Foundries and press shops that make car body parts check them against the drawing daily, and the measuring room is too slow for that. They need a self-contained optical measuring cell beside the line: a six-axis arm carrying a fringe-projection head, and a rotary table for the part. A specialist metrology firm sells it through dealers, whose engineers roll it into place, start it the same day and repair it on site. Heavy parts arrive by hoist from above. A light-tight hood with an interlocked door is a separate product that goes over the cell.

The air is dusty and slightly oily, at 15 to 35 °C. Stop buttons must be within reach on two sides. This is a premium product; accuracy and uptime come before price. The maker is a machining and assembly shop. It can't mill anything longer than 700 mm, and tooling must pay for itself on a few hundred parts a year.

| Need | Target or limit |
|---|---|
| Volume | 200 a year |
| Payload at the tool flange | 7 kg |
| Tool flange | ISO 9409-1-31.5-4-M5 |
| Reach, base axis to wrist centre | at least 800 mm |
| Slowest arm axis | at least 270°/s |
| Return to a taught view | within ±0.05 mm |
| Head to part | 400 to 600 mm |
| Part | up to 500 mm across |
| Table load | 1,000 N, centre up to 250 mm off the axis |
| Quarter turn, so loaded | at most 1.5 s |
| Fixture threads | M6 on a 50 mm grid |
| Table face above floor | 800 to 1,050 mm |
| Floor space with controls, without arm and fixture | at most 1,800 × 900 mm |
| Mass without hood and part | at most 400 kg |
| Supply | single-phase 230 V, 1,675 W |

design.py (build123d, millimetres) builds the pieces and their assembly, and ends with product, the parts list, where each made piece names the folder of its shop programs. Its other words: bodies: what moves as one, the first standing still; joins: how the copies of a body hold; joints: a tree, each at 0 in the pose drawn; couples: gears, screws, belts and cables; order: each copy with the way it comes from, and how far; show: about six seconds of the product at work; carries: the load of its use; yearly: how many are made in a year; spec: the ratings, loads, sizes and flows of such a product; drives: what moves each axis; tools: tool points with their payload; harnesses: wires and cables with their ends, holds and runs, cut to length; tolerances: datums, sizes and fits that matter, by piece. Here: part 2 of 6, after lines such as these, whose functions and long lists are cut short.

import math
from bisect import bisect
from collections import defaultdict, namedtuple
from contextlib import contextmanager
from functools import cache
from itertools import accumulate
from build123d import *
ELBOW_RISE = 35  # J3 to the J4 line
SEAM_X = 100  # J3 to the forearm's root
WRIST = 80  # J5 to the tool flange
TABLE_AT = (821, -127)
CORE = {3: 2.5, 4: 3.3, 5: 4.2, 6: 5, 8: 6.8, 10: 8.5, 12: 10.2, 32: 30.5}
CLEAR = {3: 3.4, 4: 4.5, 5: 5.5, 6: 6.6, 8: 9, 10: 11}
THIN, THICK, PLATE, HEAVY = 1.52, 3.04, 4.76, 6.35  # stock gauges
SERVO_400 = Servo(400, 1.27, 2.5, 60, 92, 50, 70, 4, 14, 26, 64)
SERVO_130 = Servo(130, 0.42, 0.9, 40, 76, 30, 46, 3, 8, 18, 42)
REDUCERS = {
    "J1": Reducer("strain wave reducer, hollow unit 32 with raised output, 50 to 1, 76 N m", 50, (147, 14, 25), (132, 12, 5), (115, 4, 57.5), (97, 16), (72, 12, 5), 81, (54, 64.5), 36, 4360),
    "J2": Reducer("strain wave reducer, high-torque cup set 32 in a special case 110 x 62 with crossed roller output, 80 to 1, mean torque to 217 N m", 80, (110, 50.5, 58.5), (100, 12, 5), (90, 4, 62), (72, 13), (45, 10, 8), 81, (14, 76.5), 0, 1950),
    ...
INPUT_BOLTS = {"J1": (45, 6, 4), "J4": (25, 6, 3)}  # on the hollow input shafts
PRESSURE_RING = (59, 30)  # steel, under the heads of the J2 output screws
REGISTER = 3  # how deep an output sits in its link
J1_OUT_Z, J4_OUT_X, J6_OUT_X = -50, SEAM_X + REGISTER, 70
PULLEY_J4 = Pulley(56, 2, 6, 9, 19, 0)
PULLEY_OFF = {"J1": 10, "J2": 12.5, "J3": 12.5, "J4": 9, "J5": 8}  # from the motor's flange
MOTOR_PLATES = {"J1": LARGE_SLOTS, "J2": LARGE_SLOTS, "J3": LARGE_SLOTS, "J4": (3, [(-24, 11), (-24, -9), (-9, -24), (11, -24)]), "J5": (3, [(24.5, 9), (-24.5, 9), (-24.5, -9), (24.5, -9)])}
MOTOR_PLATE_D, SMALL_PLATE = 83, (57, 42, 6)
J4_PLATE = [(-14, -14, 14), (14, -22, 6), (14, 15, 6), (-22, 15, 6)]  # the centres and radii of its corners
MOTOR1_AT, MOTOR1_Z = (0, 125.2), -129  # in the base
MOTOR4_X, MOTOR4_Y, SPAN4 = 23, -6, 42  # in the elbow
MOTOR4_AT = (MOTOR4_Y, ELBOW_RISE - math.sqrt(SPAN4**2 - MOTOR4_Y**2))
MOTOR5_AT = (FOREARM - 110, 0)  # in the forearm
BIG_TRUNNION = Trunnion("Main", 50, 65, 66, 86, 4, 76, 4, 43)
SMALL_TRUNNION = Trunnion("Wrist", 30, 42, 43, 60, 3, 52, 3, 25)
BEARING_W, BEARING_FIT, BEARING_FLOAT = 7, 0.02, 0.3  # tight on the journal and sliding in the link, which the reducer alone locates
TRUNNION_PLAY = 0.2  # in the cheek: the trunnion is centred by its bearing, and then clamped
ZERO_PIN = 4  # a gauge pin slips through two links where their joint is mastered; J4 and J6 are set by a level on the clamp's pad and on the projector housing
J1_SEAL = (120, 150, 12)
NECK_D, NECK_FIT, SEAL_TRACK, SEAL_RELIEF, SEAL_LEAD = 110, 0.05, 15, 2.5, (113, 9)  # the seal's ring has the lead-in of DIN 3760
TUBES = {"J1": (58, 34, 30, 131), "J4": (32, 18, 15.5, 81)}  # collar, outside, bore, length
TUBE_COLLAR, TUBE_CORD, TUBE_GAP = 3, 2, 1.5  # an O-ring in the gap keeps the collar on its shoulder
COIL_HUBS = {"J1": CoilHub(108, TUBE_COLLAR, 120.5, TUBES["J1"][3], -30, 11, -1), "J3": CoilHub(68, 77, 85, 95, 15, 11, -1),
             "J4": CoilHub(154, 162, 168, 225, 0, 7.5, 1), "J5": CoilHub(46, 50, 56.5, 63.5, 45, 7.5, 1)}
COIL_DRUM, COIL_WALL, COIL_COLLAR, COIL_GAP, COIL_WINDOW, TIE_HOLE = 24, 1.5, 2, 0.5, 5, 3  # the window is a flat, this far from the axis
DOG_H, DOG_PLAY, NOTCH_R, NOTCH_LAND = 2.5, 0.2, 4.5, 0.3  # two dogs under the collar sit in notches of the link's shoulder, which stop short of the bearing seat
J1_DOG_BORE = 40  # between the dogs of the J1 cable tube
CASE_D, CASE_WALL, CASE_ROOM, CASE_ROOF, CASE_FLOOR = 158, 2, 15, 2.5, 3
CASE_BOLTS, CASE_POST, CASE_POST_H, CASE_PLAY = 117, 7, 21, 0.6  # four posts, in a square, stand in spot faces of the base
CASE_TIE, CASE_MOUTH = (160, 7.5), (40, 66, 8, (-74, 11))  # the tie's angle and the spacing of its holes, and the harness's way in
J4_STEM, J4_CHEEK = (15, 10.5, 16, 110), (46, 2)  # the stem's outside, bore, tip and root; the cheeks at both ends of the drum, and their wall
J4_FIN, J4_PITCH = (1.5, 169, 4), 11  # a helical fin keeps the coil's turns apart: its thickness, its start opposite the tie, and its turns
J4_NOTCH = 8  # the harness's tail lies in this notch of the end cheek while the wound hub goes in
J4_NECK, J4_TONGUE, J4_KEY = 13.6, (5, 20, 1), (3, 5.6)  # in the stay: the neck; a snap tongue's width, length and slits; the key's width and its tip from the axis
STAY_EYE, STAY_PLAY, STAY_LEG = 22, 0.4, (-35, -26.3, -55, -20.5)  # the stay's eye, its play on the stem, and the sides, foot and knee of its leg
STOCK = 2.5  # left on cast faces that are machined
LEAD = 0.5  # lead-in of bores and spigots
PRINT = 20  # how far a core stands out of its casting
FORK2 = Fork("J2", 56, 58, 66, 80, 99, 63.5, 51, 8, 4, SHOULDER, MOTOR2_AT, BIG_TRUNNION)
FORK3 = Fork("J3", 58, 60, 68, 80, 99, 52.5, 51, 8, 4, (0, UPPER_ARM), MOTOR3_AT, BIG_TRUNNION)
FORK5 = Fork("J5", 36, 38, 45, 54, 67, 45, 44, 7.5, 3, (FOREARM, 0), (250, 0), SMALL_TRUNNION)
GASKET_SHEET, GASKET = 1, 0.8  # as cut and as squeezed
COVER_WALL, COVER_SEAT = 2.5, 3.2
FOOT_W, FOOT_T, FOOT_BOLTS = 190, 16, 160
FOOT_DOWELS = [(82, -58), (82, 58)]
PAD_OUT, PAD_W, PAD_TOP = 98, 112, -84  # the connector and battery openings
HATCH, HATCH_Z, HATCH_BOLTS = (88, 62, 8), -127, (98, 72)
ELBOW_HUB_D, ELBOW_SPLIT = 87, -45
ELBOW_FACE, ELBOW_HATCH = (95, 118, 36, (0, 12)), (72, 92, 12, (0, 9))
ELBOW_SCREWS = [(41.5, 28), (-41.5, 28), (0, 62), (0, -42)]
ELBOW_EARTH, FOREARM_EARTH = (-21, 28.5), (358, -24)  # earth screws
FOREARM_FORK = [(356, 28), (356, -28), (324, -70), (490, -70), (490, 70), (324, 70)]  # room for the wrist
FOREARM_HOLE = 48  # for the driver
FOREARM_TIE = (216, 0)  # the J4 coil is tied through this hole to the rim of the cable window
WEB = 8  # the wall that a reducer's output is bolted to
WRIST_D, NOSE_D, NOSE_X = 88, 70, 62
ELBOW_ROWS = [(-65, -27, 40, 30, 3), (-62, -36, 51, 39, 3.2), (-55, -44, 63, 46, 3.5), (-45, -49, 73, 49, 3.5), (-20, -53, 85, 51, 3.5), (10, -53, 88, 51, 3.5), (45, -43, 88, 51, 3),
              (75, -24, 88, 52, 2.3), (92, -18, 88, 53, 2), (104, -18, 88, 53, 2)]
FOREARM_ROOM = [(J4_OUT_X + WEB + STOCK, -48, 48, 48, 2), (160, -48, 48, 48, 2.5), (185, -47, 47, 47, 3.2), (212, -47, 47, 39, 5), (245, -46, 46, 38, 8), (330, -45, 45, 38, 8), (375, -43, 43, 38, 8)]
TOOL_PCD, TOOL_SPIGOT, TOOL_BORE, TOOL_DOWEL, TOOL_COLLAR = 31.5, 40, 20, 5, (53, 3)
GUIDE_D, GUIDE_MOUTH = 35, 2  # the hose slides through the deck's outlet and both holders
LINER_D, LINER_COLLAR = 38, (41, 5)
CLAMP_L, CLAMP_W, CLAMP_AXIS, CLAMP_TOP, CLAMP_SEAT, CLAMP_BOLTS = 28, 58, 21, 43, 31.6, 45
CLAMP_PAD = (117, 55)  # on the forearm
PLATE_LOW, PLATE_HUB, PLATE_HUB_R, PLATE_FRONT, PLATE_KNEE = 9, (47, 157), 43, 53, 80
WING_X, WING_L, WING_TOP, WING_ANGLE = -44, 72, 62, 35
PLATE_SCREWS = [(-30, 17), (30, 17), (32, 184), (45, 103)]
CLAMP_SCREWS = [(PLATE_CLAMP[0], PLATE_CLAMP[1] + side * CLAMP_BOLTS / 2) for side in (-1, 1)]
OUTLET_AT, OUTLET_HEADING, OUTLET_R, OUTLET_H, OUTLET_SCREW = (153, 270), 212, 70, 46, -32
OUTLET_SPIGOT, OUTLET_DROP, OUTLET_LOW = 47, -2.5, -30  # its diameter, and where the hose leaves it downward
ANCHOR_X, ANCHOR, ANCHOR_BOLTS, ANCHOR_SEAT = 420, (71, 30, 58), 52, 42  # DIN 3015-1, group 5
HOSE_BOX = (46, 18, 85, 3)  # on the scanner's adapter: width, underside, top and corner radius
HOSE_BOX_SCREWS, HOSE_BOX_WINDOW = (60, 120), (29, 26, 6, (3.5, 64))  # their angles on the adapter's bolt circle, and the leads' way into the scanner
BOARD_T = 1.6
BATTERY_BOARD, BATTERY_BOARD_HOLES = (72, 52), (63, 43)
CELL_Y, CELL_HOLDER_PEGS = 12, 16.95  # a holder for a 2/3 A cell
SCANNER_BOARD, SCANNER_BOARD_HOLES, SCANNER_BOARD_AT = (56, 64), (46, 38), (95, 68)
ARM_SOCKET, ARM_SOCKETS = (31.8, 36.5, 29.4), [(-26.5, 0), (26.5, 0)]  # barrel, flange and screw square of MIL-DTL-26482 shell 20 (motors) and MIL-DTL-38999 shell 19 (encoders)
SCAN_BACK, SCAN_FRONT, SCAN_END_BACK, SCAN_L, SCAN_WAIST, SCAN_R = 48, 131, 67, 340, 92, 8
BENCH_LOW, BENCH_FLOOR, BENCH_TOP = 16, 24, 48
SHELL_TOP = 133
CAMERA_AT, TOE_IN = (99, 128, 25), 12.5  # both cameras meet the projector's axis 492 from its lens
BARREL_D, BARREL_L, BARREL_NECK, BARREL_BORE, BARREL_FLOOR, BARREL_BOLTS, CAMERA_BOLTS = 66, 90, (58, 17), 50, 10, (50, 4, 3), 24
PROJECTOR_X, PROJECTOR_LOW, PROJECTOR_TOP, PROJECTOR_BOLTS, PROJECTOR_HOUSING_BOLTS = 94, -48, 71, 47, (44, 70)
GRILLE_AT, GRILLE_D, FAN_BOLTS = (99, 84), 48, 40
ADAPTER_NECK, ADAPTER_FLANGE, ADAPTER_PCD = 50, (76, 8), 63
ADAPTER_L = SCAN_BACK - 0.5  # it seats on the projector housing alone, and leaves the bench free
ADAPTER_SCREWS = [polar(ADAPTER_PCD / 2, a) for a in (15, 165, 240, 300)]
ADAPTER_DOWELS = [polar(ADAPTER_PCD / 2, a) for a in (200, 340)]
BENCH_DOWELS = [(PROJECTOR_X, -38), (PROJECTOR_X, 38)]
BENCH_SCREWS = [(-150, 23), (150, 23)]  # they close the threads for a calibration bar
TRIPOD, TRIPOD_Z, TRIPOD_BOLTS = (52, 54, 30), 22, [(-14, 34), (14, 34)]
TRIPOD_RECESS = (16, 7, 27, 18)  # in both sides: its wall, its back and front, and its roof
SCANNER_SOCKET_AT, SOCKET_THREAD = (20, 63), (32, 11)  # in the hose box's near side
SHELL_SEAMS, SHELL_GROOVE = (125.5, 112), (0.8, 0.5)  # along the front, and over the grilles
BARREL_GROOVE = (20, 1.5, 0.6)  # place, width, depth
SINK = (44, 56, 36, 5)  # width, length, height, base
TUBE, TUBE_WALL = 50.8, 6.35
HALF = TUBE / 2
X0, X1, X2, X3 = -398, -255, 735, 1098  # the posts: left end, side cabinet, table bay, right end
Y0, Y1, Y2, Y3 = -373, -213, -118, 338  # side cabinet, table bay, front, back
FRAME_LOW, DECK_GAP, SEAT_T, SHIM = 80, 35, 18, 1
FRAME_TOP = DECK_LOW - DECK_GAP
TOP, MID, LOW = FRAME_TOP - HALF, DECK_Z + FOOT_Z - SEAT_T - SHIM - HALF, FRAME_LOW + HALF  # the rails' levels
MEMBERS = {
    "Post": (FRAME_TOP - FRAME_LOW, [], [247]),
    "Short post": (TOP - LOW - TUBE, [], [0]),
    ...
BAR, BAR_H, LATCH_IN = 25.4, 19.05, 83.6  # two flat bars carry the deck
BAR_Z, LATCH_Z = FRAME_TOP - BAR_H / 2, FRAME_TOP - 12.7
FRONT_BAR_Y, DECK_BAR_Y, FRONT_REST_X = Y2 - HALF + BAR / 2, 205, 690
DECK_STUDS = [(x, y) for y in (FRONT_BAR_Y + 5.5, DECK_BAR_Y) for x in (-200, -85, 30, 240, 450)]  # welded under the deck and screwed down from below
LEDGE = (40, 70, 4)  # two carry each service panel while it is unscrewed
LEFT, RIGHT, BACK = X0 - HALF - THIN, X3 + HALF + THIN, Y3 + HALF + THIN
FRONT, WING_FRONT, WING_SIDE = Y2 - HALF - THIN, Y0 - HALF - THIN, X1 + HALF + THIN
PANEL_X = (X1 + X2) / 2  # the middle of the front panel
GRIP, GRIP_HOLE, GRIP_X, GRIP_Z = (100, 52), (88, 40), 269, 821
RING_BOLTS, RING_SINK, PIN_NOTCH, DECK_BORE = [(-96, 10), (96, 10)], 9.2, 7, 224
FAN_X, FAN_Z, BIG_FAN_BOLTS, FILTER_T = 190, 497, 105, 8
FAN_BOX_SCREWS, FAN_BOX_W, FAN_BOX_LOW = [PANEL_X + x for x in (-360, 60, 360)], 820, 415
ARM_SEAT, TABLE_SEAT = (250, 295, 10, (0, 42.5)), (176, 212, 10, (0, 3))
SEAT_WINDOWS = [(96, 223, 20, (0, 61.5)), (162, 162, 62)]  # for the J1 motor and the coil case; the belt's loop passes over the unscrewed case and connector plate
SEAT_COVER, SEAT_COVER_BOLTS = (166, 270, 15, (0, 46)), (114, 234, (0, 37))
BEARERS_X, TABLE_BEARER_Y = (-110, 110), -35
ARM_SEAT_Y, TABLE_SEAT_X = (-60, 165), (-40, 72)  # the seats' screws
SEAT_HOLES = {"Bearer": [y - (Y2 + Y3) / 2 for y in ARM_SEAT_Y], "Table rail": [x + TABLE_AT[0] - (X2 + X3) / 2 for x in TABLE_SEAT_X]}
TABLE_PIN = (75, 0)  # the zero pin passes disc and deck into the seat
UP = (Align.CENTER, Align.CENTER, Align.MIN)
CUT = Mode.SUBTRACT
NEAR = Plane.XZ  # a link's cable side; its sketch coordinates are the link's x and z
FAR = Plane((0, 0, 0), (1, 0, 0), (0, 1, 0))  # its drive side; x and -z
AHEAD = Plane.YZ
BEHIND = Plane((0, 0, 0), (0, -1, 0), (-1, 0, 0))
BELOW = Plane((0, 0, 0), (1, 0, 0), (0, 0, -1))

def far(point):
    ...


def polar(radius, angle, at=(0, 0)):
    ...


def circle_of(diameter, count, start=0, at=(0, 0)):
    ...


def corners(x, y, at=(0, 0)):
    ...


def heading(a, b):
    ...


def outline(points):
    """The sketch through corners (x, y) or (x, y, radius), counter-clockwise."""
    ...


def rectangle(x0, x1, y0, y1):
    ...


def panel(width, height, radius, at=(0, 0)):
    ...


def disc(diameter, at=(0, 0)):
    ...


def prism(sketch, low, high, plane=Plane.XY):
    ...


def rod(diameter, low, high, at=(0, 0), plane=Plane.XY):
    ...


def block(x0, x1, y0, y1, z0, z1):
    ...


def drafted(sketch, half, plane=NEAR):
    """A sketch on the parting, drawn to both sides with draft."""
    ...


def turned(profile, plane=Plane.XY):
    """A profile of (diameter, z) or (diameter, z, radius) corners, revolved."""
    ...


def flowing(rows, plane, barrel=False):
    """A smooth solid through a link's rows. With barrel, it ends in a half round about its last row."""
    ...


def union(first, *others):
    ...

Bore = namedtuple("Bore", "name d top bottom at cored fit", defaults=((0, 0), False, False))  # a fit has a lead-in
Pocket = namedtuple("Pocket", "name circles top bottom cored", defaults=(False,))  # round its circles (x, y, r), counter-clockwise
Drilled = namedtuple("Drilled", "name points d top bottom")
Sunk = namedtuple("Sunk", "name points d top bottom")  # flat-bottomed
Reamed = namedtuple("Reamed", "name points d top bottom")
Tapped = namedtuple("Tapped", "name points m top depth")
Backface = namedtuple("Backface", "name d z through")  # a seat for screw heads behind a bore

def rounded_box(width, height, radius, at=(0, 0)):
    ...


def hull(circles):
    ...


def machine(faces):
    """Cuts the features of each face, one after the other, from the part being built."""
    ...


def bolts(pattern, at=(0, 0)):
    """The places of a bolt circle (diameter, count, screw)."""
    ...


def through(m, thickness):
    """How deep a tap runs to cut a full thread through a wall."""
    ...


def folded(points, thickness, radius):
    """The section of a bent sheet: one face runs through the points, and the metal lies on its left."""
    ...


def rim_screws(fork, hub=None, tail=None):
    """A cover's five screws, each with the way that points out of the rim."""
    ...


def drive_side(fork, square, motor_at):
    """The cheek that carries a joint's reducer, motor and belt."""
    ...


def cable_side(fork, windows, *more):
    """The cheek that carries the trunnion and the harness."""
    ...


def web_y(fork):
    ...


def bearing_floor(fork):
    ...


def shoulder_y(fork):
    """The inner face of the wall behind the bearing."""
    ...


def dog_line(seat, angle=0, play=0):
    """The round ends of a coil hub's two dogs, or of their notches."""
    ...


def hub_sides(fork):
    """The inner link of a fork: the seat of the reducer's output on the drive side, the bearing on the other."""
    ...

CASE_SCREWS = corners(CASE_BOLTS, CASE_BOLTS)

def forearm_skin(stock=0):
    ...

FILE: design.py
def forearm_fork():
    return drafted(outline(FOREARM_FORK), FORK5.gap)


def forearm_core():
    with BuildPart() as core:
        add(flowing(FOREARM_ROOM, NEAR))
        add(prism(Pos(-6, 0) * outline(FOREARM_FORK), -60, 60, NEAR), mode=CUT)
        add(rod(FOREARM_HOLE, 340, 380, plane=AHEAD))
    return core.part


def forearm_faces():
    unit, out = REDUCERS["J4"], -J4_OUT_X
    return {
        "drive side": drive_side(FORK5, 40, MOTOR5_AT),
        "cable side": cable_side(FORK5, [((240, 0), 40), ((314, 0), 54)], Tapped("earth screw", [FOREARM_EARTH], 4, FORK5.floor, through(4, FORK5.floor - FORK5.gap)),
                                 Drilled("tie hole", [FOREARM_TIE], TIE_HOLE, FORK5.floor, FORK5.gap - 1)),
        "root": (BEHIND, [Bore("output register", unit.output[0], -SEAM_X, out, fit=True), Bore("tube seat", TUBES["J4"][0], out, out - TUBE_COLLAR - TUBE_GAP, fit=True),
                          Bore("cable way", 28.5, out - TUBE_COLLAR - TUBE_GAP, out - WEB - STOCK - 1), Backface("screw seat", 47, out - WEB, 28.5),
                          Drilled("output screws", bolts(unit.out_bolts), CLEAR[3], out, out - WEB - 1)]),
        "top": (Plane.XY, [Tapped("hose clamp screws", [(CLAMP_PAD[0], y) for y in (-CLAMP_BOLTS / 2, CLAMP_BOLTS / 2)], 4, CLAMP_PAD[1], 16)]),
    }


def make_forearm():
    with BuildPart() as forearm:
        add(forearm_skin())
        add(forearm_fork(), mode=CUT)
        add(forearm_core(), mode=CUT)
        machine(forearm_faces())
    return forearm.part


def wrist_skin(stock=0):
    return union(drafted(disc(WRIST_D + 1), FORK5.side + stock), turned([(0, 0), (NOSE_D, 0), (NOSE_D, NOSE_X + stock), (0, NOSE_X + 1.4 * stock)], AHEAD))


def wrist_core():
    return union(rod(WRIST_D - 8, STOCK - web_y(FORK5), shoulder_y(FORK5), plane=NEAR), rod(REDUCERS["J6"].body[0] - 2 * STOCK, 32, NOSE_X + PRINT, plane=AHEAD))


def wrist_faces():
    unit, (drive, cable) = REDUCERS["J6"], hub_sides(FORK5)
    return {"drive side": (FAR, drive), "cable side": (NEAR, cable),
            "nose": (AHEAD, [Bore("reducer seat", unit.body[0], NOSE_X, 29, cored=True, fit=True), Tapped("reducer screws", bolts(unit.bolts), 3, NOSE_X, 7.5)])}


def make_wrist_housing():
    with BuildPart() as wrist:
        add(wrist_skin())
        add(wrist_core(), mode=CUT)
        machine(wrist_faces())
    return wrist.part


# ================================================================ the arm's covers
def cover_circles(fork, inset=0):
    """A cover lies with the joint at its origin and its tail toward -x."""
    return [(0, 0, fork.hub - inset), (-math.dist(fork.at, fork.tail_at), 0, fork.tail - inset)]


def cover_screws(fork, drive=False):
    hub, tail = cover_circles(fork)
    return [(far(p), -way) if drive else (p, way) for p, way in rim_screws(fork, hub[:2], tail[:2])]


def pillow(fork, inset):
    height = fork.crown - fork.rim - GASKET
    with BuildPart() as lump:
        extrude(hull(cover_circles(fork, inset)), height - inset, taper=3)
        fillet(lump.faces().sort_by(Axis.Z)[-1].edges(), height - 3 - inset)
    return lump.part


def screw_niches(fork, more, drive):
    """A niche in the rim for each screw's head."""
    r = 0.75 * fork.screw + 1 + more
    return [Solid.extrude_taper(Plane.XY.offset(0 if more else COVER_SEAT) * hull([(*p, r), (*polar(8, way, p), r)]), (0, 0, 20), -1) for p, way in cover_screws(fork, drive)]


def cover_room(fork, inserts=(), drive=False):
    height = fork.crown - fork.rim - GASKET
    with BuildPart() as room:
        add(pillow(fork, COVER_WALL))
        add(screw_niches(fork, 2, drive), mode=CUT)
        for p in inserts:
            add(Pos(p) * turned([(0, height - 9), (9.4, height - 9), (10, height), (0, height)]), mode=CUT)
    return room.part


def side_cover(fork, inserts=(), drive=False):
    height = fork.crown - fork.rim - GASKET
    with BuildPart() as cover:
        add(pillow(fork, 0))
        add(cover_room(fork, inserts, drive), mode=CUT)
        add(screw_niches(fork, 0, drive), mode=CUT)
        with Locations(*[p for p, _ in cover_screws(fork, drive)]):
            Hole(CLEAR[fork.screw] / 2)
        for p in inserts:
            add(rod(5, height - 7, height, p), mode=CUT)
    return cover.part


COVER_INSERTS = [polar(math.dist(p, FORK2.at), heading(FORK2.at, p) - heading(FORK2.tail_at, FORK2.at)) for p in PLATE_SCREWS + CLAMP_SCREWS]


def make_turret_belt_cover():
    return side_cover(FORK2, drive=True)


def make_turret_cable_cover():
    """It takes six brass inserts for the hose plate and its clamp."""
    return side_cover(FORK2, COVER_INSERTS)


def make_upper_arm_cover():
    return side_cover(FORK3)


def make_forearm_cover():
    return side_cover(FORK5)


def gasket_flat(fork):
    with BuildSketch() as flat:
        add(hull(cover_circles(fork, 0.3)))
        add(hull(cover_circles(fork, fork.land + 0.3)), mode=CUT)
        with Locations(*[p for p, _ in cover_screws(fork)]):
            Circle(CLEAR[fork.screw] / 2, mode=CUT)
    return flat.sketch


def make_turret_gasket():
    return flat_piece(gasket_flat(FORK2), GASKET_SHEET)


def make_upper_arm_gasket():
    return flat_piece(gasket_flat(FORK3), GASKET_SHEET)


def make_forearm_gasket():
    return flat_piece(gasket_flat(FORK5), GASKET_SHEET)


def elbow_gasket_flat():
    return pierced(panel(*ELBOW_FACE), panel(*ELBOW_HATCH), (CLEAR[3], ELBOW_SCREWS))


def make_elbow_gasket():
    return flat_piece(elbow_gasket_flat(), GASKET_SHEET)


def make_elbow_cover():
    face = -ELBOW_SPLIT
    with BuildPart() as cover:
        add(flowing(ELBOW_ROWS, NEAR) & block(-99, ELBOW_SPLIT - GASKET, -99, 99, -99, 99))
        extrude(BEHIND.offset(face) * panel(*ELBOW_HATCH[:2], 14, ELBOW_HATCH[3]), 15, taper=18, mode=CUT)
        add([prism(hull([(*p, 3.2), (*polar(12, heading((0, 28), p), p), 3.2)]), face + 4, 99, BEHIND) for p in ELBOW_SCREWS], mode=CUT)
        add([rod(CLEAR[3], face, 99, p, BEHIND) for p in ELBOW_SCREWS], mode=CUT)
    return cover.part


# ================================================================ turned and cut pieces of the joints
def trunnion_profile(fork):
    """Outside and inside, from the journal's end to the flange. The flange seats on z = 0."""
    pin, shoulder, cheek_t = fork.trunnion, fork.floor - fork.side + 0.5, fork.floor - fork.gap
    end, journal, collar, pilot = shoulder + BEARING_W, pin.journal + BEARING_FIT / 2, pin.journal + 4, pin.pilot - TRUNNION_PLAY
    outside = [(journal - 2 * LEAD, end), (journal, end - LEAD), (journal, shoulder), (collar, shoulder), (collar, cheek_t), (pilot - 2 * LEAD, cheek_t), (pilot, cheek_t - LEAD), (pilot, 0),
               (pin.flange, 0), (pin.flange, -pin.thick)]
    return outside, [(pin.bore + 2, end), (pin.bore, end - 1), (pin.bore, 2.5 - pin.thick), (pin.bore + 5, -pin.thick)]


def bush(profile, faces=None):
    """A turned piece from its outside and inside profiles, with its holes."""
    outside, inside = profile
    with BuildPart() as piece:
        revolve(Plane.XZ * outline([(d / 2, z) for d, z in inside + outside[::-1]]), Axis.Z)
        machine(faces or {})
    return piece.part


def trunnion_faces(pin):
    return {"flange": (BELOW, [Drilled("screws", bolts((pin.pcd, 4)), CLEAR[pin.screw], pin.thick, -1), Drilled("zero pin", [(0, pin.pcd / 2)], ZERO_PIN + 1, pin.thick, -1),
                               Tapped("jacking holes", circle_of(pin.pcd, 2), pin.screw, pin.thick, through(pin.screw, pin.thick))])}


def make_main_trunnion():
    return bush(trunnion_profile(FORK2), trunnion_faces(BIG_TRUNNION))


def make_wrist_trunnion():
    return bush(trunnion_profile(FORK5), trunnion_faces(SMALL_TRUNNION))


def tube_profile(joint):
    """The liner of a hollow reducer. Its collar is pressed into the driven link."""
    collar, d, bore, length = TUBES[joint]
    collar += 0.08
    return ([(d - 0.6, length), (d, length - 0.3), (d, TUBE_COLLAR), (collar, TUBE_COLLAR), (collar, LEAD), (collar - 2 * LEAD, 0)],
            [(bore + 1.2, length), (bore, length - 0.6), (bore, 1.5), (bore + 3, 0)])


def j1_tube_profile():
    """With the ring that becomes its dogs."""
    outside, inside = tube_profile("J1")
    return [*outside, (outside[-1][0], -DOG_H)], [*inside, (J1_DOG_BORE, 0), (J1_DOG_BORE, -DOG_H)]


def j1_tube_faces():
    return drum_faces(COIL_HUBS["J1"], TUBES["J1"][1], TUBES["J1"][1])


def make_j1_cable_tube():
    return dogged(j1_tube_profile(), j1_tube_faces(), TUBES["J1"][0], 0)


def make_j4_cable_tube():
    return bush(tube_profile("J4"))


def coil_hub_profile(fork):
    """From the drum's end to the collar, which is pressed in under the bearing, and the ring that becomes its dogs."""
    hub, d, collar, low = COIL_HUBS[fork.joint], fork.trunnion.bore - 2 * COIL_GAP, fork.trunnion.bearing + 0.1, bearing_floor(fork)
    step = lambda wall: [(COIL_DRUM - 2 * wall, hub.foot - wall), (d - 2 * wall, hub.foot - wall)] * (d > COIL_DRUM)
    return ([(COIL_DRUM - 2 * LEAD, hub.end), (COIL_DRUM, hub.end - LEAD), *step(0), (d, low + COIL_COLLAR), (collar, low + COIL_COLLAR), (collar, low + LEAD), (collar - 2 * LEAD, low), (collar - 2 * LEAD, low - DOG_H)],
            [(COIL_DRUM - 2 * COIL_WALL, hub.end), *step(COIL_WALL), (d - 2 * COIL_WALL, low + COIL_WALL), (d, low), (d, low - DOG_H)])


def drum_faces(hub, d, drum):
    window = rounded_box(d + 8, d / 2, 4.5, (0, -hub.hand * (COIL_WINDOW + d / 4)))
    return {"end": (Plane.XY, [Pocket("window", window, hub.end, hub.sill)]),
            "side": (AHEAD, [Drilled("tie holes", [(0, hub.tie + side * hub.spacing / 2) for side in (-1, 1)], TIE_HOLE, drum / 2, drum / 2 - 2 * COIL_WALL)])}


def coil_hub_faces(fork):
    return drum_faces(COIL_HUBS[fork.joint], fork.trunnion.bore, COIL_DRUM)


def dogged(profile, faces, seat, z):
    """A turned hub whose ring, under z, is cut down to two dogs."""
    with BuildPart() as hub:
        add(bush(profile, faces))
        with BuildSketch(Plane.XY.offset(z)):
            Circle(seat / 2)
            add(hull(dog_line(seat, play=DOG_PLAY)), mode=CUT)
        extrude(amount=-DOG_H, mode=CUT)
    return hub.part


def coil_hub(fork):
    return dogged(coil_hub_profile(fork), coil_hub_faces(fork), fork.trunnion.bearing, bearing_floor(fork))


def make_j3_coil_hub():
    return coil_hub(FORK3)


def make_j5_coil_hub():
    return coil_hub(FORK5)


def coil_case_flat():
    with BuildSketch() as flat:
        Circle(CASE_D / 2)
        add([hull([(*p, CASE_POST / 2) for p in CASE_SCREWS[k::2]]) for k in (0, 1)])
        fillet([v for v in flat.vertices() if abs(math.hypot(v.X, v.Y) - CASE_D / 2) < 0.01 and abs(v.Y) > 1], 2)
        Circle(REDUCERS["J1"].bore / 2, mode=CUT)
        with Locations(*CASE_SCREWS):
            Circle(CLEAR[3] / 2, mode=CUT)
    return flat.sketch


def make_j1_coil_case():
    """Its roof keeps the coil off the pulley and the belt, and its wall off the casting."""
    top, (angle, spacing) = CASE_ROOM + CASE_ROOF, CASE_TIE
    with BuildPart() as case:
        extrude(coil_case_flat(), top)
        Cylinder(CASE_D / 2 - CASE_WALL, CASE_ROOM, align=UP, mode=CUT)
        with Locations(*CASE_SCREWS):
            add(turned([(CLEAR[3], top), (CASE_POST, top), (CASE_POST, CASE_POST_H - LEAD), (CASE_POST - 2 * LEAD, CASE_POST_H), (CLEAR[3], CASE_POST_H)]))
        extrude(panel(*CASE_MOUTH) & disc(CASE_D - 2 * CASE_WALL), top, mode=CUT)
        add([Rot(0, 0, angle) * rod(TIE_HOLE, CASE_D / 2 - 2 * CASE_WALL, CASE_D / 2 + 1, (0, (CASE_ROOM + side * spacing) / 2), AHEAD) for side in (-1, 1)], mode=CUT)
    return case.part


def make_j1_coil_floor():
    return flat_piece(coil_case_flat(), CASE_FLOOR)


def j4_coil_fin():
    root, rim, (thickness, start, turns) = (COIL_DRUM - J4_CHEEK[1]) / 2, J4_CHEEK[0] / 2, J4_FIN
    with BuildPart() as fin:
        with BuildLine():
            Helix(J4_PITCH, turns * J4_PITCH, root)
        with BuildSketch(Plane.XZ), Locations(((root + rim) / 2, 0)):
            SlotOverall(rim - root, thickness)
        sweep(is_frenet=True)
    return Pos(0, 0, start) * Rot(0, 0, 180) * fin.part


def make_j4_coil_hub():
    """A spool on a funnel, whose stem runs in the J4 cable tube. In the stay a key keeps it from turning, and two barbed tongues from sliding out."""
    hub, (d, bore, tip, root), (cheek, wall), (width, length, slit) = COIL_HUBS["J4"], J4_STEM, J4_CHEEK, J4_TONGUE
    catch, shoulder, keyway = MOTOR4_X - THICK - STAY_PLAY / 2, MOTOR4_X + STAY_PLAY / 2, J4_KEY[0] + STAY_PLAY
    with BuildPart() as part:
        add(turned([(bore + 2 * LEAD, tip), (J4_NECK - LEAD, tip), (J4_NECK, tip + 1), (J4_NECK, shoulder), (d, shoulder), (d, root, 10), (cheek, hub.sill, 10), (cheek, hub.foot, 1),
                    (COIL_DRUM, hub.foot), (COIL_DRUM, hub.end - wall, 1), (cheek, hub.end - wall, 1), (cheek, hub.end), (COIL_DRUM - 2 * wall, hub.end), (COIL_DRUM - 2 * wall, hub.foot - wall),
                    (cheek - 2 * wall, hub.foot - wall), (cheek - 2 * wall, hub.sill, 10), (bore, root, 10), (bore, tip + LEAD)]))
        add(j4_coil_fin())
        add(prism(hull([(x, 0, J4_NOTCH / 2) for x in (cheek / 2 - J4_NOTCH / 2, cheek)]), hub.end - wall, hub.end), mode=CUT)
        add(turned([(J4_NECK - 2 * LEAD, tip), (d, catch - LEAD), (d, catch), (J4_NECK - 2 * LEAD, catch)]) & block(-width / 2, width / 2, -d, d, tip, catch))
        with Locations(*[(side * (width + slit) / 2, 0, tip) for side in (-1, 1)]):
            Box(slit, 2 * d, length, align=UP, mode=CUT)
        add(block(0, d, -keyway / 2, keyway / 2, tip, shoulder), mode=CUT)
        add(prism((disc(cheek - 2 * wall) - disc(COIL_DRUM)) & rectangle(-cheek, cheek, -cheek, -COIL_WINDOW), hub.foot - wall, hub.foot), mode=CUT)
        add([rod(TIE_HOLE, 0, COIL_DRUM / 2, (0, hub.tie + side * hub.spacing / 2), AHEAD) for side in (-1, 1)], mode=CUT)
    return part.part


STAY_SCREWS = [(MOTOR4_AT[0] + y, MOTOR4_AT[1] - ELBOW_RISE + z) for y, z in MOTOR_PLATES["J4"][1][:2]]


def hub_stay_flat():
    """It lies on the J4 motor plate under two of its screws, and reaches round the motor to the J4 line."""
    (outer, inner, foot, knee), (key, key_tip) = STAY_LEG, J4_KEY
    with BuildSketch() as flat:
        add(outline([(outer, foot, 3), (inner, foot, 3), (inner, knee, 3), (0, -STAY_EYE / 4), (0, STAY_EYE / 4), (outer, knee + STAY_EYE / 4, 8)]))
        Circle(STAY_EYE / 2)
        add(disc(J4_NECK + STAY_PLAY) - Rot(0, 0, COIL_HUBS["J4"].angle) * rectangle(key_tip, STAY_EYE, -key / 2, key / 2), mode=CUT)
        with Locations(*STAY_SCREWS):
            Circle(CLEAR[3] / 2, mode=CUT)
    return flat.sketch


def make_j4_hub_stay():
    return flat_piece(hub_stay_flat(), THICK)


SLEEVE_L = {"J1": J1_OUT_Z - REDUCERS["J1"].shaft[1] - MOTOR1_Z + PULLEY_OFF["J1"],  # from a hollow input to its pulley
            "J4": J4_OUT_X - REDUCERS["J4"].shaft[1] - MOTOR4_X - PULLEY_OFF["J4"] - PULLEY_J4.length}


def sleeve_profile(joint):
    unit, length = REDUCERS[joint], SLEEVE_L[joint]
    d, top = unit.shaft[0] + 5, length + REGISTER
    return ([(d - 1, top), (d, top - LEAD), (d, LEAD), (d - 1, 0)],
            [(unit.shaft[0] + 2 * LEAD, top), (unit.shaft[0], top - LEAD), (unit.shaft[0], length), (unit.bore, length), (unit.bore, 0)])


def sleeve_faces(joint):
    return {"pulley end": (BELOW, [Drilled("screws", bolts(INPUT_BOLTS[joint]), CLEAR[INPUT_BOLTS[joint][2]], 0, -SLEEVE_L[joint] - 1)])}


def make_j1_input_sleeve():
    return bush(sleeve_profile("J1"), sleeve_faces("J1"))


def make_j4_input_sleeve():
    return bush(sleeve_profile("J4"), sleeve_faces("J4"))


def seal_ring_profile(stock=0):
    """The hardened and ground track of the J1 seal. It seats on z = 0, under the drum, and its chamfer clears the neck's fillet."""
    d, bore, top = J1_SEAL[0] + 2 * stock, NECK_D - 2 * stock, SEAL_TRACK + SEAL_LEAD[1]
    return [(SEAL_LEAD[0], top), (d, SEAL_TRACK - stock * 2 * SEAL_LEAD[1] / (J1_SEAL[0] - SEAL_LEAD[0])), (d, 0)], [(bore, top), (bore, SEAL_RELIEF + stock), (NECK_D + 2 * SEAL_RELIEF, 0)]


def make_j1_seal_ring():
    return bush(seal_ring_profile())


def pressure_ring_flat():
    return pierced(disc(PRESSURE_RING[0]), (PRESSURE_RING[1], [(0, 0)]))


def pressure_ring_faces():
    return {"face": (Plane.XY, [Drilled("output screws", bolts(REDUCERS["J2"].out_bolts), 8.4, HEAVY, -0.5)])}


def make_pressure_ring():
    return flat_piece(pressure_ring_flat(), HEAVY, pressure_ring_faces())


def motor_plate_faces(servo):
    return {"face": (Plane.XY, [Tapped("motor screws", bolts((servo.pcd, 4)), servo.screw, PLATE, through(servo.screw, PLATE))])}

def motor_plate_flat(joint, along):
    """The slots run along the belt, so that the motor slides to tension it."""
    servo, (screw, slots) = SERVOS[joint], MOTOR_PLATES[joint]
    with BuildSketch() as flat:
        if servo.square == 60:
            Circle(MOTOR_PLATE_D / 2)
            Rectangle(MOTOR_PLATE_D + 2, servo.square - 1, mode=Mode.INTERSECT)
        else:
            add(hull(J4_PLATE) if joint == "J4" else panel(*SMALL_PLATE))
        Circle(servo.pilot / 2 + 0.15, mode=CUT)
        for at in slots:
            reach = Vector(at).dot(Vector(polar(1, along)))  # a slot that points at the edge runs out through it
            add(hull([(*polar(side * (9 if side * reach > servo.square / 2 else 0.8), along, at), CLEAR[screw] / 2) for side in (-1, 1)]), mode=CUT)
    return flat.sketch


def flat_piece(flat, thickness, faces=None):
    with BuildPart() as piece:
        extrude(flat, thickness)
        machine(faces or {})
    return piece.part


def make_motor_plate():
    return flat_piece(motor_plate_flat("J3", 90), PLATE, motor_plate_faces(SERVO_400))


def make_small_motor_plate():
    return flat_piece(motor_plate_flat("J5", 0), PLATE, motor_plate_faces(SERVO_130))


def make_j4_motor_plate():
    return flat_piece(motor_plate_flat("J4", 90), PLATE, motor_plate_faces(SERVO_130))


def tool_flange_profile():
    top, (collar, thick) = WRIST - J6_OUT_X, TOOL_COLLAR
    return ([(TOOL_SPIGOT - 1, top), (TOOL_SPIGOT - 0.02, top - LEAD), (TOOL_SPIGOT - 0.02, thick), (collar, thick), (collar, 0), (23.98, 0), (23.98, -1.5), (23, -2)],
            [(TOOL_BORE + 1, top), (TOOL_BORE, top - LEAD), (TOOL_BORE, top - 6), (12, top - 6), (12, -2)])


def tool_flange_faces():
    top = WRIST - J6_OUT_X
    return {"face": (Plane.XY, [Tapped("tool screws", bolts((TOOL_PCD, 4)), 5, top, through(5, top)), Reamed("dowel", [(0, TOOL_PCD / 2)], TOOL_DOWEL, top, top - 6),
                                Drilled("output screws", bolts(REDUCERS["J6"].out_bolts), CLEAR[3], TOOL_COLLAR[1], -1)])}


def make_tool_flange():
    return bush(tool_flange_profile(), tool_flange_faces())


def hatch_flat(*openings):
    with BuildSketch() as flat:
        RectangleRounded(PAD_W - 2, HATCH_BOLTS[1] + 12, 6)
        with Locations(*corners(*HATCH_BOLTS)):
            Circle(CLEAR[4] / 2, mode=CUT)
        for at in openings:
            add(disc(ARM_SOCKET[0] + 0.5, at), mode=CUT)
    return flat.sketch


def connector_plate_faces():
    return {"face": (Plane.XY, [Tapped("socket screws", [p for at in ARM_SOCKETS for p in corners(ARM_SOCKET[2], ARM_SOCKET[2], at)], 3, THICK, through(3, THICK))])}


def make_connector_plate():
    return flat_piece(hatch_flat(*ARM_SOCKETS), THICK, connector_plate_faces())


def battery_plate_faces():
    return {"face": (Plane.XY, [Tapped("board standoffs", corners(*BATTERY_BOARD_HOLES), 3, THICK, through(3, THICK))])}


def make_battery_plate():
    return flat_piece(hatch_flat(), THICK, battery_plate_faces())


def bare_board(size, holes, pegs=()):
    with BuildPart() as board:
        with BuildSketch():
            Rectangle(*size)
            with Locations(*corners(*holes), *pegs):
                Circle(1.6, mode=CUT)
        extrude(amount=BOARD_T)
    return board.part


def make_battery_board():
    return bare_board(BATTERY_BOARD, BATTERY_BOARD_HOLES, [(s * CELL_HOLDER_PEGS / 2, CELL_Y) for s in (-1, 1)])


# ================================================================ hose holders
def hose_plate_flat(wing):
    """The plate on the turret's cable cover, with wing of flat length beyond the start of its bend."""
    with BuildSketch() as flat:
        add(hull([(*PLATE_HUB, PLATE_HUB_R), (WING_X + 9, WING_TOP - 2, 4), (PLATE_FRONT - 4, PLATE_KNEE, 4)]))
        add(outline([(WING_X - wing, PLATE_LOW), (PLATE_FRONT, PLATE_LOW, 8), (PLATE_FRONT, PLATE_KNEE), (WING_X + 9, WING_TOP), (WING_X - wing, WING_TOP)]))
        with Locations(*PLATE_SCREWS, *CLAMP_SCREWS):
            Circle(CLEAR[4] / 2, mode=CUT)
    return flat.sketch


def make_hose_plate():
    setback = THICK * math.tan(math.radians(WING_ANGLE / 2))
    knee = (WING_X - setback, 0)
    with BuildPart() as plate:
        extrude(hose_plate_flat(0), THICK)
        add(prism(folded([polar(WING_L + setback, 180 + WING_ANGLE, knee), knee, (WING_X + 3, 0)], THICK, THICK), -WING_TOP, -PLATE_LOW, Plane.XZ))
    return plate.part


def clamp_section(cap):
    half = [(CLAMP_W / 2 - LEAD, CLAMP_AXIS + LEAD, LEAD), (CLAMP_W / 2 - 3, CLAMP_TOP - 12, 3), (10, CLAMP_TOP - 10, 10)] if cap else [(CLAMP_W / 2 - 1, 1, 1), (CLAMP_W / 2 - LEAD, CLAMP_AXIS - LEAD, LEAD)]
    return half + [(-x, y, r) for x, y, r in half[::-1]]


def clamp_faces(cap):
    places = [(x, -CLAMP_L / 2) for x in (-CLAMP_BOLTS / 2, CLAMP_BOLTS / 2)]
    holes = [Sunk("screw heads", places, 8, CLAMP_TOP, CLAMP_SEAT), Drilled("screws", places, CLEAR[4], CLAMP_SEAT, CLAMP_AXIS - 0.5)] if cap else [Drilled("screws", places, CLEAR[4], CLAMP_AXIS, -0.5)]
    return {"side": (Plane.XY, [Bore("liner seat", LINER_D, CLAMP_L, -0.5, (0, CLAMP_AXIS))]), "top": (FAR, holes)}


def clamp_half(cap):
    return flat_piece(hull(clamp_section(cap)), CLAMP_L, clamp_faces(cap))


def make_hose_clamp_base():
    return clamp_half(False)


def make_hose_clamp_cap():
    return clamp_half(True)


def liner_profile(waist=True):
    """The hose slides in it, and its collars keep it in the clamp."""
    (collar, width), half = LINER_COLLAR, CLAMP_L / 2 + 0.1
    outside = [(collar, half + width)] + [(collar, half), (LINER_D, half)] * waist
    inside = [(GUIDE_D + 2 * GUIDE_MOUTH, half + width), (GUIDE_D, half)]
    return tuple(side + [far(p) for p in side[::-1]] for side in (outside, inside))


def make_hose_liner():
    return bush(liner_profile())


def make_hose_outlet():
    """A swept guide, through which the hose slides up from the cabinet and off along x. Its spigot takes the pull."""
    bend = Axis((OUTLET_DROP + OUTLET_R, 0, OUTLET_H - OUTLET_R), (0, 1, 0))
    start = Pos(OUTLET_DROP, 0, bend.position.Z)
    with BuildPart() as outlet:
        extrude(hull([(0, 0, OUTLET_SPIGOT / 2 + 4), (OUTLET_SCREW, 0, 7)]), COVER_WALL)
        extrude(disc(OUTLET_SPIGOT), OUTLET_LOW)
        revolve(start * disc(GUIDE_D + 4), bend, 90)
        revolve(start * disc(GUIDE_D), bend, 90, mode=CUT)
        add(Pos(OUTLET_DROP, 0) * turned([(0, OUTLET_LOW), (GUIDE_D + 2 * GUIDE_MOUTH, OUTLET_LOW), (GUIDE_D, bend.position.Z), (0, bend.position.Z)]), mode=CUT)
        chamfer(outlet.faces().sort_by(Axis.X)[-1].inner_wires()[0].edges(), 0.8)
        with Locations((OUTLET_SCREW, 0)):
            Hole(CLEAR[5] / 2)
    return outlet.part


# ================================================================ scanner
def scanner_plan(inset=0):
    r, end = SCAN_R, SCAN_L / 2 - SCAN_R
    return [(x, y, r - inset) for x, y in ((SCAN_FRONT - r, -end), (SCAN_FRONT - r, end), (SCAN_END_BACK + r, end), (SCAN_BACK + r, SCAN_WAIST / 2), (SCAN_BACK + r, -SCAN_WAIST / 2), (SCAN_END_BACK + r, -end))]


SHELL_SCREWS = [c[:2] for c in scanner_plan() if abs(c[1]) > SCAN_WAIST]
BOX_SCREWS, BOX_SCREW_SEAT = [polar(ADAPTER_PCD / 2, a) for a in HOSE_BOX_SCREWS], ADAPTER_L - 4.3


def camera_plane(side):
    """A camera barrel's seat, turned in toward the projector."""
    return Plane(Pos(CAMERA_AT[0], side * CAMERA_AT[1], CAMERA_AT[2]) * Rot(-side * TOE_IN, 0, 0))


def under(plane):
    return Plane(plane.origin, plane.x_dir, -plane.z_dir)


def adapter_profile():
    flange, thick = ADAPTER_FLANGE
    return ([(flange - 1, ADAPTER_L), (flange, ADAPTER_L - LEAD), (flange, ADAPTER_L - thick), (ADAPTER_NECK, ADAPTER_L - thick), (ADAPTER_NECK, LEAD - REGISTER), (ADAPTER_NECK - 1, -REGISTER)],
            [(43, ADAPTER_L), (42, ADAPTER_L - LEAD), (42, thick), (20, thick), (20, 0), (TOOL_SPIGOT, 0), (TOOL_SPIGOT, LEAD - REGISTER), (TOOL_SPIGOT + 1, -REGISTER)])


def adapter_faces():
    thick = ADAPTER_FLANGE[1]
    return {"scanner end": (Plane.XY, [Drilled("scanner screws", ADAPTER_SCREWS, CLEAR[5], ADAPTER_L, ADAPTER_L - thick - 1), Drilled("flange screws", bolts((TOOL_PCD, 4)), CLEAR[5], thick, -0.5),
                                       Reamed("dowel", [(0, TOOL_PCD / 2)], TOOL_DOWEL, thick, -0.5), Reamed("scanner dowels", ADAPTER_DOWELS, TOOL_DOWEL, ADAPTER_L, ADAPTER_L - thick - 1),
                                       Sunk("hose box screw heads", BOX_SCREWS, 8, ADAPTER_L, BOX_SCREW_SEAT), Drilled("hose box screws", BOX_SCREWS, CLEAR[4], BOX_SCREW_SEAT, ADAPTER_L - thick - 1)])}


def make_scanner_adapter():
    return bush(adapter_profile(), adapter_faces())


def hose_box_plan():
    width, low, top, radius = HOSE_BOX
    return rounded_box(width, top - low, radius, (0, (top + low) / 2))


def hose_box_faces():
    (flange, thick), (m, length), (x, z), side = ADAPTER_FLANGE, SOCKET_THREAD, SCANNER_SOCKET_AT, HOSE_BOX[0] / 2
    return {"scanner end": (Plane.XY, [Bore("flange seat", flange + 1, ADAPTER_L, ADAPTER_L - thick), Bore("saddle", ADAPTER_NECK + 0.2, ADAPTER_L - thick, -0.5),
                                       Pocket("window", rounded_box(*HOSE_BOX_WINDOW), ADAPTER_L, x), Tapped("adapter screws", BOX_SCREWS, 4, ADAPTER_L - thick, 10)]),
            "near side": (Plane((0, z, x), (0, -1, 0), (-1, 0, 0)), [Bore("lead way", CORE[m], side, 4 - side), Tapped("socket thread", [(0, 0)], m, side, length + 2)])}


def make_hose_box():
    """It takes the hose's pull straight to the adapter, and leaves the scanner's shell and bench free of it."""
    return flat_piece(hull(hose_box_plan()), ADAPTER_L, hose_box_faces())


def bench_faces():
    centre = (PROJECTOR_X, 0)
    faces = {
        "top": (Plane.XY, [Pocket("tray", rounded_box(62, 188, 8.5, centre), BENCH_TOP, BENCH_FLOOR), Bore("projector lens", 52, BENCH_FLOOR, BENCH_LOW - 0.5, centre),
                           Drilled("projector housing screws", corners(*PROJECTOR_HOUSING_BOLTS, centre), CLEAR[4], BENCH_FLOOR, BENCH_LOW - 0.5),
                           Drilled("shell screws", SHELL_SCREWS, CLEAR[3], BENCH_TOP, BENCH_LOW + 1), Reamed("dowels", BENCH_DOWELS, TOOL_DOWEL, BENCH_FLOOR, BENCH_LOW - 0.5),
                           Tapped("projector and board", corners(PROJECTOR_BOLTS, PROJECTOR_BOLTS, centre) + corners(*SCANNER_BOARD_HOLES, SCANNER_BOARD_AT), 3, BENCH_FLOOR, through(3, 8))]),
        "underside": (BELOW, [Sunk("shell screw heads", [far(p) for p in SHELL_SCREWS], 6.5, -BENCH_LOW, -BENCH_LOW - 3)]),
        "front": (AHEAD, [Tapped("tripod block screws", TRIPOD_BOLTS, 5, SCAN_FRONT, through(5, 6)), Tapped("calibration bar", BENCH_SCREWS, 3, SCAN_FRONT, 7.5)]),
    }
    for side, name in ((-1, "near"), (1, "far")):
        faces[f"{name} barrel seat"] = (under(camera_plane(side)), [Bore("barrel seat", BARREL_NECK[0] + 0.1, 16.5, 0)])
        faces[f"{name} camera well"] = (camera_plane(side), [Bore("camera well", BARREL_NECK[0], 31, 8), Bore("cable way", 41, 8, -1), Drilled("barrel screws", bolts(BARREL_BOLTS), CLEAR[3], 8, -1)])
    return faces


def make_optical_bench():
    with BuildPart() as bench:
        extrude(Plane.XY.offset(BENCH_LOW) * hull(scanner_plan()), BENCH_TOP - BENCH_LOW)
        machine(bench_faces())
    return bench.part


def projector_housing_plan():
    return rounded_box(SCAN_FRONT - ADAPTER_L, SCAN_WAIST, SCAN_R, ((SCAN_FRONT + ADAPTER_L) / 2, 0))


def projector_housing_faces():
    centre = (PROJECTOR_X, 0)
    return {"top": (Plane.XY, [Bore("lens room", 62, BENCH_LOW, PROJECTOR_LOW - 0.5, centre), Tapped("bench screws", corners(*PROJECTOR_HOUSING_BOLTS, centre), 4, BENCH_LOW, 10),
                               Reamed("bench dowels", BENCH_DOWELS, TOOL_DOWEL, BENCH_LOW, BENCH_LOW - 7)]),
            "underside": (BELOW, []),
            "back": (BEHIND, [Tapped("adapter screws", ADAPTER_SCREWS, 5, -ADAPTER_L, 10), Reamed("adapter dowels", ADAPTER_DOWELS, TOOL_DOWEL, -ADAPTER_L, -ADAPTER_L - 7)])}


def make_projector_housing():
    with BuildPart() as housing:
        extrude(Plane.XY.offset(PROJECTOR_LOW) * hull(projector_housing_plan()), BENCH_LOW - PROJECTOR_LOW)
        machine(projector_housing_faces())
    return housing.part


def tripod_plan():
    return rounded_box(*TRIPOD[:2], 5, (0, TRIPOD_Z))


def tripod_faces():
    top, (wall, back, front, roof) = TRIPOD[2], TRIPOD_RECESS
    recesses = [Pocket("side recess", rounded_box(wall, front - back, 4.5, (1.5 * side * wall, (back + front) / 2)), TRIPOD[1] / 2 - TRIPOD_Z, -roof) for side in (-1, 1)]
    return {"top": (Plane.XY, [Sunk("screw heads", TRIPOD_BOLTS, 10, top, 14), Drilled("screws", TRIPOD_BOLTS, CLEAR[5], 14, -0.5), Tapped("stand thread", [(0, 12)], 10, top, 15)]),
            "lower end": (NEAR, recesses)}


def make_tripod_block():
    return flat_piece(hull(tripod_plan()), TRIPOD[2], tripod_faces())


def barrel_profile():
    neck, length = BARREL_NECK
    return ([(BARREL_D - 6, BARREL_L), (BARREL_D, BARREL_L - 6), (BARREL_D, length + 1), (BARREL_D - 2, length), (neck, length), (neck, LEAD), (neck - 1, 0)],
            [(BARREL_BORE + 1, BARREL_L), (BARREL_BORE, BARREL_L - LEAD), (BARREL_BORE, BARREL_FLOOR), (24, BARREL_FLOOR), (24, 0)])


def barrel_faces():
    return {"seat": (BELOW, [Tapped("bench screws", bolts(BARREL_BOLTS), 3, 0, 7), Drilled("camera screws", corners(CAMERA_BOLTS, CAMERA_BOLTS), CLEAR[3], 0, -BARREL_FLOOR - 1)])}


def make_camera_barrel():
    at, width, depth = BARREL_GROOVE
    with BuildPart() as barrel:
        add(bush(barrel_profile(), barrel_faces()))
        revolve(Plane.XZ * rectangle(BARREL_D / 2 - depth, BARREL_D, at, at + width), Axis.Z, mode=CUT)
    return barrel.part


def shell_form(inset):
    with BuildPart() as form:
        extrude(Plane.XY.offset(BENCH_TOP) * hull(scanner_plan(inset)), SHELL_TOP - BENCH_TOP - inset)
        fillet(form.faces().sort_by(Axis.Z)[-1].edges(), SCAN_R - 1 - inset)
    return form.part


def make_scanner_shell():
    with BuildSketch() as grille:
        with Locations(GRILLE_AT):
            with GridLocations(6, 0, 8, 1):
                Rectangle(3.4, GRILLE_D)
            Circle(GRILLE_D / 2, mode=Mode.INTERSECT)
            Circle(11.5, mode=CUT)
        with Locations(*corners(FAN_BOLTS, FAN_BOLTS, GRILLE_AT)):
            Circle(CLEAR[3] / 2)
    (x, z), (width, depth), (window, height, _, (y, middle)) = SHELL_SEAMS, SHELL_GROOVE, HOSE_BOX_WINDOW
    with BuildPart() as seams:
        add(block(x - width / 2, x + width / 2, -SCAN_L, SCAN_L, BENCH_TOP, SHELL_TOP + 1))
        with Locations(*[((SCAN_END_BACK + x) / 2, side * SCAN_L / 2, z) for side in (-1, 1)]):
            Box(x - SCAN_END_BACK, 2 * SCAN_R, width)
        add(shell_form(depth), mode=CUT)
    with BuildPart() as room:
        add(shell_form(COVER_WALL))
        add([rod(2 * SCAN_R - 3, BENCH_TOP, BENCH_TOP + 10, p) for p in SHELL_SCREWS], mode=CUT)
    with BuildPart() as shell:
        add(shell_form(0))
        add([room.part, seams.part], mode=CUT)
        extrude(NEAR * grille.sketch, SCAN_L, both=True, mode=CUT)
        add(block(0, SCAN_BACK + 5, y - window / 2, y + window / 2, BENCH_TOP, middle + height / 2), mode=CUT)  # it goes down over the leads from the hose box
        add([rod(4, BENCH_TOP, BENCH_TOP + 8, p) for p in SHELL_SCREWS], mode=CUT)
    return shell.part


def sink_section():
    width, _, height, base = SINK
    fins = [x * s for s in (1, -1) for x in (21, 13.5, 6)[::s]]
    comb = [p for x in fins for p in ((x + 1, base), (x + 0.8, height), (x - 0.8, height), (x - 1, base))]
    return outline([(-width / 2, 0), (width / 2, 0), *comb])


def sink_faces():
    return {"base": (NEAR, [Drilled("screws", [(0, SINK[1] / 2 + s) for s in (-14, 14)], CLEAR[3], 0, -SINK[3] - 1)])}


def make_heat_sink():
    return flat_piece(sink_section(), SINK[1], sink_faces())


def make_scanner_board():
    return bare_board(SCANNER_BOARD, SCANNER_BOARD_HOLES)


# ================================================================ frame
def member_faces(name):
    _, sides, top = MEMBERS[name]
    hole = lambda points: [Tapped("panel screws", points, 6, HALF, through(6, TUBE_WALL))] if points else []
    seat = [Tapped("seat screws", [(x, 0) for x in SEAT_HOLES[name]], 8, HALF, through(8, TUBE_WALL))] if name in SEAT_HOLES else []
    under = hole([(x - PANEL_X, 0) for x in FAN_BOX_SCREWS] if name == "Long rail" else [])
    anchor = [(ANCHOR_X - PANEL_X + side * ANCHOR_BOLTS / 2, 0) for side in (-1, 1) if name == "Long rail"]
    return {"front": (NEAR, hole(sides + anchor)), "back": (FAR, hole([far(p) for p in sides])), "top": (Plane.XY, hole([(x, 0) for x in top]) + seat), "underside": (BELOW, under)}


def member(name):
    with BuildPart() as tube:
        with BuildSketch(Plane.YZ):
            RectangleRounded(TUBE, TUBE, TUBE_WALL + 1)
            RectangleRounded(TUBE - 2 * TUBE_WALL, TUBE - 2 * TUBE_WALL, 1, mode=CUT)
        extrude(amount=MEMBERS[name][0] / 2, both=True)
        machine(member_faces(name))
    return tube.part


def make_post():
    return member("Post")


def make_short_post():
    return member("Short post")


def make_long_rail():
    return member("Long rail")


def make_bay_rail():
    return member("Bay rail")


def make_table_rail():
    return member("Table rail")


def make_wing_rail():
    return member("Wing rail")


def make_side_rail():
    return member("Side rail")


def make_wing_side_rail():
    return member("Wing side rail")


def make_cross_rail():
    return member("Cross rail")


def make_bearer():
    return member("Bearer")


BARS = {"Front bar": (X1 + HALF, X2 - HALF, FRONT_BAR_Y), "Deck bar": (X0 + HALF, X2 - HALF, DECK_BAR_Y)}  # both ends, and the place across


def bar_faces(name):
    middle = BARS[name][2]
    studs = Drilled("deck screws", [(x, y - middle) for x, y in DECK_STUDS if abs(y - middle) < BAR], PANEL_HOLE, BAR_H / 2, -BAR_H / 2 - 0.5)
    if name == "Deck bar":
        return {"top": (Plane.XY, [studs])}
    return {"top": (Plane.XY, [studs, Tapped("deck rest", [(FRONT_REST_X, DECK_STUDS[0][1] - middle)], 6, BAR_H / 2, 12)]), "front": (NEAR, [Tapped("latches", [(x, z - BAR_Z) for x, z in LATCHES], 6, BAR / 2, through(6, BAR))])}


def bar(name):
    with BuildPart() as solid:
        extrude(AHEAD.offset(BARS[name][0]) * outline(corners(BAR, BAR_H)), BARS[name][1] - BARS[name][0])
        machine(bar_faces(name))
    return solid.part


def make_front_bar():
    return bar("Front bar")


def make_deck_bar():
    return bar("Deck bar")


def make_panel_ledge():
    return flat_piece(panel(*LEDGE), PLATE)


def foot_plate_flat():
    return panel(TUBE - 4, TUBE - 4, 5)


def foot_plate_faces():
    return {"face": (Plane.XY, [Tapped("castor stem", [(0, 0)], 12, 2 * HEAVY, through(12, 2 * HEAVY))])}


def make_foot_plate():
    return flat_piece(foot_plate_flat(), 2 * HEAVY, foot_plate_faces())


SEAT_COVER_SCREWS = corners(*SEAT_COVER_BOLTS)
ARM_SEAT_SCREWS = [(x, y) for x in BEARERS_X for y in ARM_SEAT_Y]
TABLE_SEAT_SCREWS = [(x, y - TABLE_AT[1]) for x in TABLE_SEAT_X for y in (Y1, TABLE_BEARER_Y)]


def seat_cover_flat():
    return pierced(panel(*SEAT_COVER), (PANEL_HOLE, SEAT_COVER_SCREWS))


def make_seat_cover():
    return flat_piece(seat_cover_flat(), THIN)


def arm_seat_flat():
    return pierced(panel(*ARM_SEAT), *(panel(*window) for window in SEAT_WINDOWS))


def arm_seat_faces():
    return {"top": (Plane.XY, [Tapped("foot bolts", corners(FOOT_BOLTS, FOOT_BOLTS), 10, SEAT_T, through(10, SEAT_T)), Tapped("cover screws", SEAT_COVER_SCREWS, 6, SEAT_T, through(6, SEAT_T)),
                               Drilled("frame screws", ARM_SEAT_SCREWS, CLEAR[8], SEAT_T, -0.5), Reamed("dowels", FOOT_DOWELS, 6, SEAT_T, SEAT_T - 12)])}


def make_arm_seat():
    return flat_piece(arm_seat_flat(), SEAT_T, arm_seat_faces())


def table_seat_flat(bore=0):
    with BuildSketch() as flat:
        add(panel(*TABLE_SEAT))
        if bore:
            Circle(bore / 2, mode=CUT)
    return flat.sketch


def table_seat_faces():
    unit = REDUCERS["Table"]
    return {"top": (Plane.XY, [Bore("reducer seat", unit.body[0], SEAT_T, -0.5, cored=True, fit=True), Tapped("reducer screws", bolts(unit.bolts), 5, SEAT_T, through(5, SEAT_T)),
                               Drilled("frame screws", TABLE_SEAT_SCREWS, CLEAR[8], SEAT_T, -0.5), Reamed("zero pin", [TABLE_PIN], ZERO_PIN, SEAT_T, SEAT_T - 8)])}


def make_table_seat():
    return flat_piece(table_seat_flat(), SEAT_T, table_seat_faces())


# ================================================================ deck and panels
def side_holes(name, middle, level):
    return [(middle + along, level + up) for along, up in MEMBERS[name][1]]


def top_holes(name, middle):
    return [middle + along for along in MEMBERS[name][2]]


SIDE_Y, CROSS_Y, BAY_X, WING_MID_X, WING_MID_Y = (Y0 + Y3) / 2, (Y1 + Y3) / 2, (X2 + X3) / 2, (X0 + X1) / 2, (Y0 + Y2) / 2
DECK_SCREWS = [(X0, y) for y in top_holes("Side rail", SIDE_Y)[1:]] + [(x, Y3) for x in top_holes("Long rail", PANEL_X) + top_holes("Bay rail", BAY_X)[:1]]
DECK_RESTS = [(X0, top_holes("Side rail", SIDE_Y)[0]), (top_holes("Table rail", BAY_X)[0], Y1), (X2, CROSS_Y), (X3, CROSS_Y), (FRONT_REST_X, DECK_STUDS[0][1])]
FLOOR_SCREWS = [(x, y) for x in top_holes("Long rail", PANEL_X)[::2] for y in (Y2, Y3)]
LATCHES = [(X1 + HALF + LATCH_IN, LATCH_Z), (X2 - HALF - LATCH_IN, LATCH_Z)]
BAY_HOLES = side_holes("Bay rail", BAY_X, TOP) + side_holes("Bay rail", BAY_X, LOW)
END_SCREWS = side_holes("Cross rail", CROSS_Y, TOP) + side_holes("Cross rail", CROSS_Y, LOW) + [(Y3, top_holes("Post", (FRAME_TOP + FRAME_LOW) / 2)[0])]
BACK_SCREWS = [p for z in (TOP, LOW) for p in side_holes("Long rail", PANEL_X, z) + side_holes("Bay rail", BAY_X, z)[1:]]
LEFT_SCREWS = [p for z in (TOP, LOW) for p in side_holes("Side rail", SIDE_Y, z)[1:]]
WING_SCREWS = [(BEHIND.offset(HALF - X0), [(-y, z) for level in (TOP, LOW) for y, z in side_holes("Side rail", SIDE_Y, level)[:1]]),
               (NEAR.offset(HALF - Y0), side_holes("Wing rail", WING_MID_X, LOW)), (AHEAD.offset(X1 + HALF), side_holes("Wing side rail", WING_MID_Y, LOW))]
PANEL_HOLE = 7.5
FANS = [(-PANEL_X - s * FAN_X, FAN_Z) for s in (-1, 1)]
GRIPS = [(PANEL_X + s * GRIP_X, GRIP_Z) for s in (-1, 1)]


def pierced(sketch, *groups):
    """A flat with round holes (diameter, places) and other openings."""
    with BuildSketch() as flat:
        add(sketch)
        for group in groups:
            add([disc(group[0], p) for p in group[1]] if isinstance(group, tuple) else group, mode=CUT)
    return flat.sketch


def deck_left_flat():
    """The deck parts at the arm, so that it closes round the turret"""
    edge = outline([(LEFT, WING_FRONT), (WING_SIDE, WING_FRONT, 3), (WING_SIDE, FRONT), (-0.05, FRONT), (-0.05, BACK), (LEFT, BACK)])
    return pierced(edge, (DECK_BORE, [(0, 0)]), (PANEL_HOLE, [p for p in DECK_SCREWS if p[0] < 0]))
